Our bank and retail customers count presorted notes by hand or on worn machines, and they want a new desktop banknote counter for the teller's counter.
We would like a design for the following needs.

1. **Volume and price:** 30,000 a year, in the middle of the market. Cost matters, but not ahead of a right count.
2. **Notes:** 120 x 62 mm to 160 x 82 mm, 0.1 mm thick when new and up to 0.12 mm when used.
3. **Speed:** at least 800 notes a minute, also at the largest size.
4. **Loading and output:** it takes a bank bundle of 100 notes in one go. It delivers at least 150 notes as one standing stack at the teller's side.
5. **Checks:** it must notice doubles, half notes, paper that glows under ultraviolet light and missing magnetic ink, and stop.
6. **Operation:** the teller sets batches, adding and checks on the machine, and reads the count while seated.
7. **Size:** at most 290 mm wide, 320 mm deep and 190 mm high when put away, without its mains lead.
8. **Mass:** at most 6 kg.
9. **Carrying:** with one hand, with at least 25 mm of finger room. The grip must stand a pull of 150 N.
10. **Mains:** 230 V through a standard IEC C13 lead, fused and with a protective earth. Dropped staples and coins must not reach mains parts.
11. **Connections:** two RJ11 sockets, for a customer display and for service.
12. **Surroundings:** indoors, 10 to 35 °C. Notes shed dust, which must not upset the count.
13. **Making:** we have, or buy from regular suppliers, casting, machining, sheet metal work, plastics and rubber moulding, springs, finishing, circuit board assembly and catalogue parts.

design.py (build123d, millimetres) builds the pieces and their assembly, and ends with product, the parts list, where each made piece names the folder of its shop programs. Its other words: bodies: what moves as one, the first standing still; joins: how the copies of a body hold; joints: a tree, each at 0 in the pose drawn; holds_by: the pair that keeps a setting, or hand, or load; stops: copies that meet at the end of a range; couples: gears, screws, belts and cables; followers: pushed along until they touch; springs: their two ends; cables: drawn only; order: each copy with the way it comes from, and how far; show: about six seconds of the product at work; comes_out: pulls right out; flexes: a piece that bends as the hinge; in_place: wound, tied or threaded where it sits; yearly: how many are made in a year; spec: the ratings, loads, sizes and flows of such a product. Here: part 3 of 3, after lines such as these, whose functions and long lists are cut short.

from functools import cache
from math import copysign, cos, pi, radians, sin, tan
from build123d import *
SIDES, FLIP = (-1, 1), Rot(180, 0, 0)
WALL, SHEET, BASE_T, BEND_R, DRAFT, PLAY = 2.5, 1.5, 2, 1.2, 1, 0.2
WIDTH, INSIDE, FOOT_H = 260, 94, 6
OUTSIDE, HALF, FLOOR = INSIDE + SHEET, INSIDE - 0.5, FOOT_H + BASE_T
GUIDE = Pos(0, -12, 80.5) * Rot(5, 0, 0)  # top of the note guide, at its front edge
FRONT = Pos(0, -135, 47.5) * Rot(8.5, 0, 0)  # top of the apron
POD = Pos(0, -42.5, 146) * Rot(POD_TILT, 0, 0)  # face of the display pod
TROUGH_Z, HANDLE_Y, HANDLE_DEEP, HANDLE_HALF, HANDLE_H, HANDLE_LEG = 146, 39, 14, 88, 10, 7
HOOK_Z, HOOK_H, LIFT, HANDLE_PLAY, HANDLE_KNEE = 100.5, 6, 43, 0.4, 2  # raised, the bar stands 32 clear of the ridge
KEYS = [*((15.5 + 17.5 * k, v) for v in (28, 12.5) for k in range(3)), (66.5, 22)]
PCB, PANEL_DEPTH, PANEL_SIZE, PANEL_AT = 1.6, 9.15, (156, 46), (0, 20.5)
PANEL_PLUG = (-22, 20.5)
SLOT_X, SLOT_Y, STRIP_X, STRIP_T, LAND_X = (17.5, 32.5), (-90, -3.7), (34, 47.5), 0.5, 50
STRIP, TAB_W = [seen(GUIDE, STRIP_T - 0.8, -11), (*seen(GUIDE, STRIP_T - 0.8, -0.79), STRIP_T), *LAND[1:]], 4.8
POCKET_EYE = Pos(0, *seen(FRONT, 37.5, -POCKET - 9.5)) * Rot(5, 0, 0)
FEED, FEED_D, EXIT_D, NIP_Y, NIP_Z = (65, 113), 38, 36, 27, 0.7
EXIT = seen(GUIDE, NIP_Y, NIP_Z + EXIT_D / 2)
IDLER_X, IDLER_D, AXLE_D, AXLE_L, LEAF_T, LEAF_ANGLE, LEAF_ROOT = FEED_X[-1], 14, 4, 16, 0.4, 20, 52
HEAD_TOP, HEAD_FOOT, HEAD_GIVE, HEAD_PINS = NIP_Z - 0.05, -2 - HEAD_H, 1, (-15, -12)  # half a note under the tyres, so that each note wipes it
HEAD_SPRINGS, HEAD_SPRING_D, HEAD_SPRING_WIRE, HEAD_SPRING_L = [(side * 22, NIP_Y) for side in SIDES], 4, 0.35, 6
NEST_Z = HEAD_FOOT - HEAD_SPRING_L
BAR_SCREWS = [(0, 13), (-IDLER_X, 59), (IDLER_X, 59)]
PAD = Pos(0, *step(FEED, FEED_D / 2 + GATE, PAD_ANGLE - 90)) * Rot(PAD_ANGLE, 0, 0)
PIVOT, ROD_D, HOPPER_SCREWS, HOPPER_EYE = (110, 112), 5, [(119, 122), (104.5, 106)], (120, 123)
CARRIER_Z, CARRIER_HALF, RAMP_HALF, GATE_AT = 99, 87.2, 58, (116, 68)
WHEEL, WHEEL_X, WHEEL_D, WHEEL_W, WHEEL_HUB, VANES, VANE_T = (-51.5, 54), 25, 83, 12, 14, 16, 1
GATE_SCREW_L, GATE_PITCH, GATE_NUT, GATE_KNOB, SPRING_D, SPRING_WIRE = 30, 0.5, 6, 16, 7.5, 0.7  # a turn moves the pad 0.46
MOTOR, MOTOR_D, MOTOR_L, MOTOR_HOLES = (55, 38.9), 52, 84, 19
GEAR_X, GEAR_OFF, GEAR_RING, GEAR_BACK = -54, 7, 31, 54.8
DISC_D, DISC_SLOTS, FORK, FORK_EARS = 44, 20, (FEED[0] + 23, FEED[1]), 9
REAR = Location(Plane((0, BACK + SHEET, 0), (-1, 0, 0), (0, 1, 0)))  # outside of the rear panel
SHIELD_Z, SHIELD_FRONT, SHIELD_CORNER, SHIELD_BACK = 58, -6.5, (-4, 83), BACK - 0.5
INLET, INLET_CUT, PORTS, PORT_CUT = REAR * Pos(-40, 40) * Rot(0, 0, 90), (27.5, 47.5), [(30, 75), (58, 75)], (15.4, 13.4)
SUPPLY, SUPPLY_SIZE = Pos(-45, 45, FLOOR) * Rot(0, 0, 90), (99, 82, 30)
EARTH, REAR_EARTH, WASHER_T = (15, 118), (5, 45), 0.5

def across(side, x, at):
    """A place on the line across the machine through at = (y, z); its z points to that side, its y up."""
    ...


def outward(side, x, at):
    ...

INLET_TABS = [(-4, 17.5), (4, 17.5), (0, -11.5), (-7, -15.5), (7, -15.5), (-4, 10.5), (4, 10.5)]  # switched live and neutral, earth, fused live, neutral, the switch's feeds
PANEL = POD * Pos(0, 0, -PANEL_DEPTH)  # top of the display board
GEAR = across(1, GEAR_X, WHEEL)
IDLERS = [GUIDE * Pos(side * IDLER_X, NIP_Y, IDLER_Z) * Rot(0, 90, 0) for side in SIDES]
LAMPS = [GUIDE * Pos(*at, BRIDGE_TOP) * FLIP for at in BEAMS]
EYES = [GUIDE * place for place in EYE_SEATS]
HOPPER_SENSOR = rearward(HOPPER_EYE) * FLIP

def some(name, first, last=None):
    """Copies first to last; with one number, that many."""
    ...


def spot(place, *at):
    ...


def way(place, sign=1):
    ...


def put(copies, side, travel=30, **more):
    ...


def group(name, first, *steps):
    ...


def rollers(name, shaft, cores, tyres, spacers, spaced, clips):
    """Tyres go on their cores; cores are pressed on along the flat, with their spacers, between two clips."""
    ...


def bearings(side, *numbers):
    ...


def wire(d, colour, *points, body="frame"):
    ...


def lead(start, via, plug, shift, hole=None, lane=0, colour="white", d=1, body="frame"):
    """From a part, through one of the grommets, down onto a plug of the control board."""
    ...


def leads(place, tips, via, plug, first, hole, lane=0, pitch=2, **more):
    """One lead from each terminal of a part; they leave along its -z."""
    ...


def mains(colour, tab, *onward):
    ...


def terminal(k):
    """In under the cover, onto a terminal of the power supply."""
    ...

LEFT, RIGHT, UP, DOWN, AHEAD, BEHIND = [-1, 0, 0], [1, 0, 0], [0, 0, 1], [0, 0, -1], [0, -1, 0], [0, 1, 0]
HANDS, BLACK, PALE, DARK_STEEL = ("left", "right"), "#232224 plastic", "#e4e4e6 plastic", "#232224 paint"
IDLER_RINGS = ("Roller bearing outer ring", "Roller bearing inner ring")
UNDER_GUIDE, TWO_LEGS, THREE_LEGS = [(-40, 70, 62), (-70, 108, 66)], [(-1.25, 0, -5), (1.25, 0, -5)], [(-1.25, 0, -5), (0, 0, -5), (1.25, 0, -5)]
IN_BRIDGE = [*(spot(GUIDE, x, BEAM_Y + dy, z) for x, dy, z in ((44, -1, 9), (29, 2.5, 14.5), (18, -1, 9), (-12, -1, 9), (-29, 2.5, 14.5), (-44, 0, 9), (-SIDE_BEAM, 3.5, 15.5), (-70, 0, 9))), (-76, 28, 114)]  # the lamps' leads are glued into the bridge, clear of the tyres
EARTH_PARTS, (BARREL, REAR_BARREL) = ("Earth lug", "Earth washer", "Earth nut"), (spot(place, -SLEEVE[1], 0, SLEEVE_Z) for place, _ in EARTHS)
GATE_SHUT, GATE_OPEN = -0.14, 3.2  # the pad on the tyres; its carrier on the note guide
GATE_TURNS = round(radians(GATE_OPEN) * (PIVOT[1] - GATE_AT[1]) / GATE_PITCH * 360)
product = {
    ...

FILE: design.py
    "joints": [
        *({"name": name, "type": "hinge", "on": "frame", "moves": name, "at": [0, *at], "axis": axis}
          for name, at, axis in (("motor", MOTOR, LEFT), ("feed", FEED, LEFT), ("exit", EXIT, LEFT), ("stacker", WHEEL, RIGHT))),
        *({"name": f"{hand} leaf", "type": "hinge", "on": "frame", "moves": f"{hand} leaf", "at": spot(GUIDE, side * IDLER_X, LEAF_ROOT, -SHEET), "axis": RIGHT, "range": [0, 1], "flexes": f"Roller leaf-{k}"}  # it bends all along, and gives 0.4 at the roller
          for k, (hand, side) in enumerate(zip(HANDS, SIDES), 1)),
        *({"name": f"{hand} roller", "type": "hinge", "on": f"{hand} leaf", "moves": f"{hand} roller", "at": spot(place, 0, 0, 0), "axis": RIGHT} for hand, place in zip(HANDS, IDLERS)),
        {"name": "hopper", "type": "hinge", "on": "frame", "moves": "hopper", "at": [0, *PIVOT], "axis": RIGHT, "range": [GATE_SHUT, GATE_OPEN]},
        {"name": "gate screw", "type": "screw", "on": "hopper", "moves": "gate screw", "at": [0, *GATE_AT], "axis": AHEAD, "pitch": GATE_PITCH, "range": [-7920, GATE_TURNS], "comes_out": True, "holds_by": ["Gate screw-1", "Gate nut-1"]},
        {"name": "head", "type": "slide", "on": "frame", "moves": "head", "at": spot(GUIDE, 0, NIP_Y, HEAD_FOOT), "axis": way(GUIDE, -1), "range": [0, HEAD_GIVE]},
        {"name": "handle", "type": "slide", "on": "frame", "moves": "handle", "at": [0, HANDLE_Y, TROUGH_Z], "axis": UP, "range": [0, LIFT], "holds_by": "hand"},
        {"name": "rocker", "type": "hinge", "on": "frame", "moves": "rocker", "at": spot(INLET, 0, 14, 2), "axis": RIGHT, "range": [0, 18]},
        {"name": "terminal cover", "type": "hinge", "on": "frame", "moves": "terminal cover", "at": spot(SUPPLY, 32.8, 0, 29.5), "axis": RIGHT, "range": [0, 95]},
        *({"name": f"key {k}", "type": "slide", "on": "frame", "moves": f"key {k}", "at": spot(POD, *at), "axis": way(POD, -1), "range": [0, 0.25]} for k, at in enumerate(KEYS, 1)),
    ],
    "stops": [{"joint": "handle", "at": 0, "between": ["Handle-1", "Top cover-1"]}, {"joint": "handle", "at": LIFT, "between": ["Handle-1", "Left plate-1"]},
              {"joint": "hopper", "at": GATE_SHUT, "between": ["Retard pad-1", "Feed tyre-3"]}, {"joint": "hopper", "at": GATE_OPEN, "between": ["Pad carrier-1", "Note guide-1"]},
              {"joint": "head", "at": 0, "between": ["Head screw-1", "Sensor bar-1"]}, {"joint": "head", "at": HEAD_GIVE, "between": ["Magnetic head-1", "Sensor bar-1"]},
              *({"joint": f"{hand} leaf", "at": 0, "between": [roller, tyre]} for hand, roller, tyre in zip(HANDS, some("Counter roller", 2), ("Exit tyre-1", "Exit tyre-8")))],
    "couples": [
        {"follows": "feed", "drive": "motor", "between": ["Feed pulley-1", "Motor pulley-1"], "belt": "Belt-1"},
        {"follows": "exit", "drive": "motor", "between": ["Exit pulley-1", "Motor pulley-1"], "belt": "Belt-1"},
        {"follows": "left roller", "drive": "exit", "between": ["Counter roller-1", "Exit tyre-1"], "friction": True},
        {"follows": "right roller", "drive": "exit", "between": ["Counter roller-2", "Exit tyre-8"], "friction": True},
    ],
    "followers": [{"joint": "hopper", "between": ["Gate screw-1", "Mains shield-1"], "toward": -1}],
    "springs": [{"copy": "Gate spring-1", "from": ["hopper", [0, *GATE_AT]], "to": ["frame", [0, SHIELD_BACK - SHEET, GATE_AT[1]]]},
                *({"copy": f"Head spring-{k}", "from": ["frame", spot(GUIDE, *at, NEST_Z)], "to": ["head", spot(GUIDE, *at, HEAD_FOOT)]} for k, at in enumerate(HEAD_SPRINGS, 1)),
                *({"copy": f"Roller leaf-{k}", "from": ["frame", spot(GUIDE, *BAR_SCREWS[k], -SHEET)], "to": [f"{hand} leaf", spot(place, 0, 0, 0)]} for k, (hand, place) in enumerate(zip(HANDS, IDLERS), 1))],
    "cables": [  # the leads to the boards end in plugs, which are left undrawn
        *(mains(colour, tab, spot(INLET, *INLET_TABS[tab + 2], -38), spot(INLET, *INLET_TABS[tab + 2], -32)) for colour, tab in (("brown", 3), ("blue", 4))),
        mains("brown", 0, *terminal(0)), mains("blue", 1, *terminal(1)), mains("green", 2, (22, 103, 26), (0, 126, 20), REAR_BARREL),
        wire(2.2, "green", REAR_BARREL, (-7, 128, 17), (-35, 127, 13), (-55, 114, 13), (-35, 101, 13), (2, 97, 13), BARREL),  # a loop lets the rear panel lie behind the machine while it is wired
        wire(2.2, "green", BARREL, (EARTH[0] - 4, EARTH[1] - 24, 15), (0, 104, 20), (-16, 118, 24), *terminal(2)),
        *(wire(1.4, "green", (x, *STRIP[0]), (x, STRIP[0][0] + 3, 63), (6 + side, -6, 61), (6 + side, 4, 14), (6 + side, 90, 18), *terminal(2)) for side in SIDES for x in [side * sum(STRIP_X) / 2]),
        *(lead(terminal(k)[::-1], [(-66, 116, 38)], "supply", shift, 2, 0, colour, 1.8) for k, shift, colour in ((4, -2, "red"), (3, 2, "black"))),
        *leads(across(1, INSIDE, MOTOR), [(side * 14, 0, -MOTOR_L - 6) for side in SIDES], [(-6, 62, 47), (-65, 100, 46)], "feed motor", -1.25, 2, 1, 2.5, d=1.8),
        *leads(GEAR, [(side * 11, -GEAR_OFF, -GEAR_BACK - 6) for side in SIDES], [(-117, -15, 40)], "stacker motor", -1.25, None, 0, 2.5, d=1.4),
        *(cable for k, place in enumerate(EYES) for cable in leads(place, TWO_LEGS, [(20, 53, 68)] * (k == 3) + UNDER_GUIDE, ("beams", "side beams", "uv")[k // 2], 4 * (k % 2) - 3, 0, (2, 3, 0, 1, 4, 5)[k])),  # the fourth sensor's pair passes over the motor
        *(cable for k, place in enumerate(LAMPS) for cable in leads(place, TWO_LEGS, IN_BRIDGE[(5, 2, 7, 0)[k]:], ("lamps", "side lamps")[k // 2], 4 * (k % 2) - 3, 1, k + k // 2)),
        *leads(GUIDE * Pos(0, NIP_Y), [(x, 0, NEST_Z - 2) for x in HEAD_PINS], UNDER_GUIDE, "head", -1.5, 0, 6, 1.5, body="head"),  # this pair and the UV sensor's are screened, to a ground pin; the screens are left undrawn
        *leads(HOPPER_SENSOR, THREE_LEGS, [(-25, 129, 110), (-65, 124, 82)], "hopper", -2, 0, 7, body="hopper"),
        *leads(POCKET_EYE, THREE_LEGS, [(-8, -88, 9), (-42, -84, 10), (-42, -20, 12), (-42, -13, 50), (-46, -4, 59), (-65, 100, 60)], "pocket", -2, 0, 8),
        *(lead([spot(outward(-1, OUTSIDE, FORK), -7, k - 1, 6.5), (-104, FORK[0] + 11, FORK[1] + k - 1)], [(-114, 92, 94)], "encoder", 2 * k - 2) for k in range(3)),
        *leads(PANEL * Pos(*PANEL_PLUG), [(2 * k - 5, 0, -PCB) for k in range(6)], [(-40, -10, 134), (-70, 15, 133)], "panel", -5, 1, 2),
        *(cable for k, name in enumerate(("update", "display")) for cable in leads(REAR * Pos(*PORTS[k]), [(x, 0, -16) for x in (-3, -1, 1, 3)], [], name, -3.75, 0, 9 + k, 2.5)),
    ],
    "order": [
        group("stacker drive", "Motor bracket-1", put(["Stacker motor-1", "Stacker motor shaft-1"], LEFT, 40), put(some("Gearbox screw", 4), RIGHT),
              put("Stacker shaft-1", RIGHT), put("Set screw-1", UP), put("Wheel clip-1", DOWN), put("Stacker wheel-1", RIGHT, 150), put("Wheel spacer-1", RIGHT, 150),
              put("Stacker wheel-2", RIGHT, 100), put("Wheel clip-2", DOWN)),
        *(group(f"roller {k}", f"Counter roller-{k}", put([f"{name}-{k}" for name in IDLER_RINGS], RIGHT)) for k in (1, 2)),
        *(group(f"counter roller {k}", f"Roller leaf-{k}", put(f"@roller {k}", DOWN), put(f"Roller axle-{k}", RIGHT)) for k in (1, 2)),
        group("guide", "Sensor bar-1", put([*some("Head spring", 2), "Dust glass-1", *some("Side glass", 2)], way(GUIDE)), put("Magnetic head-1", way(GUIDE)), put("Head screw-1", way(GUIDE, -1)),
              put([*some("Counting sensor", 4), "Magnet-1"], way(GUIDE, -1)), put("UV lamp-1", way(EYES[4], -1)), put("UV sensor-1", way(EYES[5], -1)),
              put("@counter roller 1", way(GUIDE)), put("@counter roller 2", way(GUIDE)), put("Note guide-1", way(GUIDE), 40), put(some("Guide screw", 3), way(GUIDE))),
        group("bridge", "Lamp bridge-1", put(some("Counting lamp", 4), way(GUIDE))),
        group("deck", "Deck-1", put(some("Static strip", 2), UP), put("Note sensor-2", way(GUIDE, -1))),
        group("apron", "Apron-1", put("Note stop-1", way(FRONT)), put(some("Stop screw", 2), way(FRONT, -1), 50)),
        group("carrier", "Pad carrier-1", put("Gate nut-1", AHEAD), put("Retard pad-1", way(PAD))),
        group("hopper", "Hopper plate-1", put("Note sensor-1", BEHIND), put("@carrier", way(PAD, -1), 60), put("Pivot rod-1", RIGHT, 220),
              put(some("Hopper screw", 2), LEFT), put(some("Hopper screw", 3, 4), RIGHT), put("Finger sheet-1", way(PAD))),
        group("display", "Display board-1", put("LCD-1", way(POD)), *(put([f"Key switch-{k}", f"Key button-{k}"], way(POD)) for k in range(1, 8))),
        group("top", "Top cover-1", put("@display", way(POD, -1), 50), put(some("Panel screw", 3), way(POD, -1)),
              put("Pod bottom-1", way(POD, -1), 60), put(some("Pod screw", 3), way(POD, -1), 50), put("Overlay-1", way(POD)), put("Handle-1", UP, 80)),
        *rollers("feed", "Roller shaft-1", some("Roller core", 6), some("Feed tyre", 6), some("Roller spacer", 5), range(5), some("Roller clip", 2)),
        *rollers("exit", "Roller shaft-2", some("Roller core", 7, 14), some("Exit tyre", 8), some("Roller spacer", 6, 7), (0, 6), some("Roller clip", 3, 4)),
        group("left side", "Left plate-1", put(some("Standoff", 4), RIGHT), put(some("Grommet", 3), LEFT), *bearings(LEFT, 1, 3)),
        group("right side", "Right plate-1", *bearings(RIGHT, 2, 4), put(["Feed motor-1", "Feed motor shaft-1"], LEFT), put(some("Motor washer", 2), RIGHT), put(some("Motor screw", 2), RIGHT)),
        group("rear", "Rear panel-1", put("Earth stud-2", BEHIND), *(put(f"{name}-2", AHEAD) for name in EARTH_PARTS),
              put(["Mains inlet-1", "Mains rocker-1"], BEHIND, 45), put(some("Port", 2), BEHIND)),
        {"put": ["Base-1"]}, put(some("Foot", 4), DOWN), put(some("Foot screw", 4), DOWN), put(["Power supply-1", "Terminal cover-1"], UP), put(some("Supply washer", 4), DOWN), put(some("Supply screw", 4), DOWN),
        put("Earth stud-1", DOWN), *(put(f"{name}-1", UP) for name in EARTH_PARTS), put("@stacker drive", UP, 60), put(some("Bracket screw", 2), DOWN),
        put("@left side", LEFT, 50), put(some("Frame screw", 3), LEFT), put("Mains shield-1", RIGHT, 200), put(some("Shield screw", 2), LEFT),
        {"put": ["@guide"], "path": [[4, 0, 0], [0, 0, 100]]}, put(some("Frame screw", 4, 5), LEFT),
        put("@apron", RIGHT, 200), put(some("Housing screw", 2), LEFT), put("@deck", way(GUIDE), 150), put("Housing screw-3", LEFT), put(some("Deck screw", 2), way(GUIDE)),
        put("@bridge", RIGHT, 200), put("@hopper", RIGHT, 220), put("Rod clip-1", DOWN, 12),
        *({"put": [rollers], "path": [[25, 0, 0], [0, 0, 100]]} for rollers in ("@exit", "@feed")), put(["Bearing clip-1", "Bearing clip-3"], DOWN, 12),
        {"put": ["@top"], "path": [[6, 0, 0], [0, 0, 100]]}, put(some("Housing screw", 4, 5), LEFT),
        put("@right side", RIGHT, 100), put([*some("Frame screw", 6, 10), *some("Housing screw", 6, 10), "Shield screw-3"], RIGHT),  # the two journals lead the plate onto rod, runner and tab
        put(["Rod clip-2", "Bearing clip-2", "Bearing clip-4"], DOWN, 12), {"put": ["Gate spring-1"], "path": [[0, 0, 15], [0, 40, 0]]}, put("Gate screw-1", BEHIND, 40),
        put(["Motor pulley-1", "Feed pulley-1", "Exit pulley-1"], RIGHT), put("Encoder disc-1", LEFT), put([*some("Pulley clip", 3), "Motor clip-1"], DOWN, 12),
        {"put": ["Belt-1"], "in_place": "threaded"},  # endless: slipped over the pulleys with the motor up in its slots, which is then drawn down and screwed tight
        {"put": ["Encoder sensor-1"], "path": [[0, 7, 0], [-30, 0, 0]]}, put(some("Sensor screw", 2), LEFT),
        put("Control board-1", LEFT), put(some("Board screw", 4), LEFT), {"put": some("Cable tie", 3), "in_place": "tied"},
        put("@rear", BEHIND, 50), put(some("Rear screw", 4), BEHIND), put("Left cover-1", LEFT, 50), put("Right cover-1", RIGHT, 50), put(some("Ear screw", 4), BEHIND),
        *({"put": [copy], "path": [[SIDES[k < 2] * 22, 0, 0], ([0, 0, 130], [0, -110, 0])[k % 2]]} for k, copy in enumerate(some("Cover screw", 4))),
    ],
    "show": [{"move": {"rocker": 18}, "light": True, "seconds": 0.3}, {"move": {"key 7": 0.25}, "seconds": 0.2}, {"move": {"key 7": 0}, "seconds": 0.2},
             {"move": {"motor": 7200, "stacker": 360}, "seconds": 4, "steady": True}, {"move": {"handle": LIFT}, "seconds": 0.8}, {"move": {"handle": 0}, "seconds": 0.6}],
    "spec": {"size": [260, 289, 174], "grams": 5100, "volts": 230, "watts": 50, "loads": [{"on": "Handle-1", "newtons": 150, "way": UP}]},
}
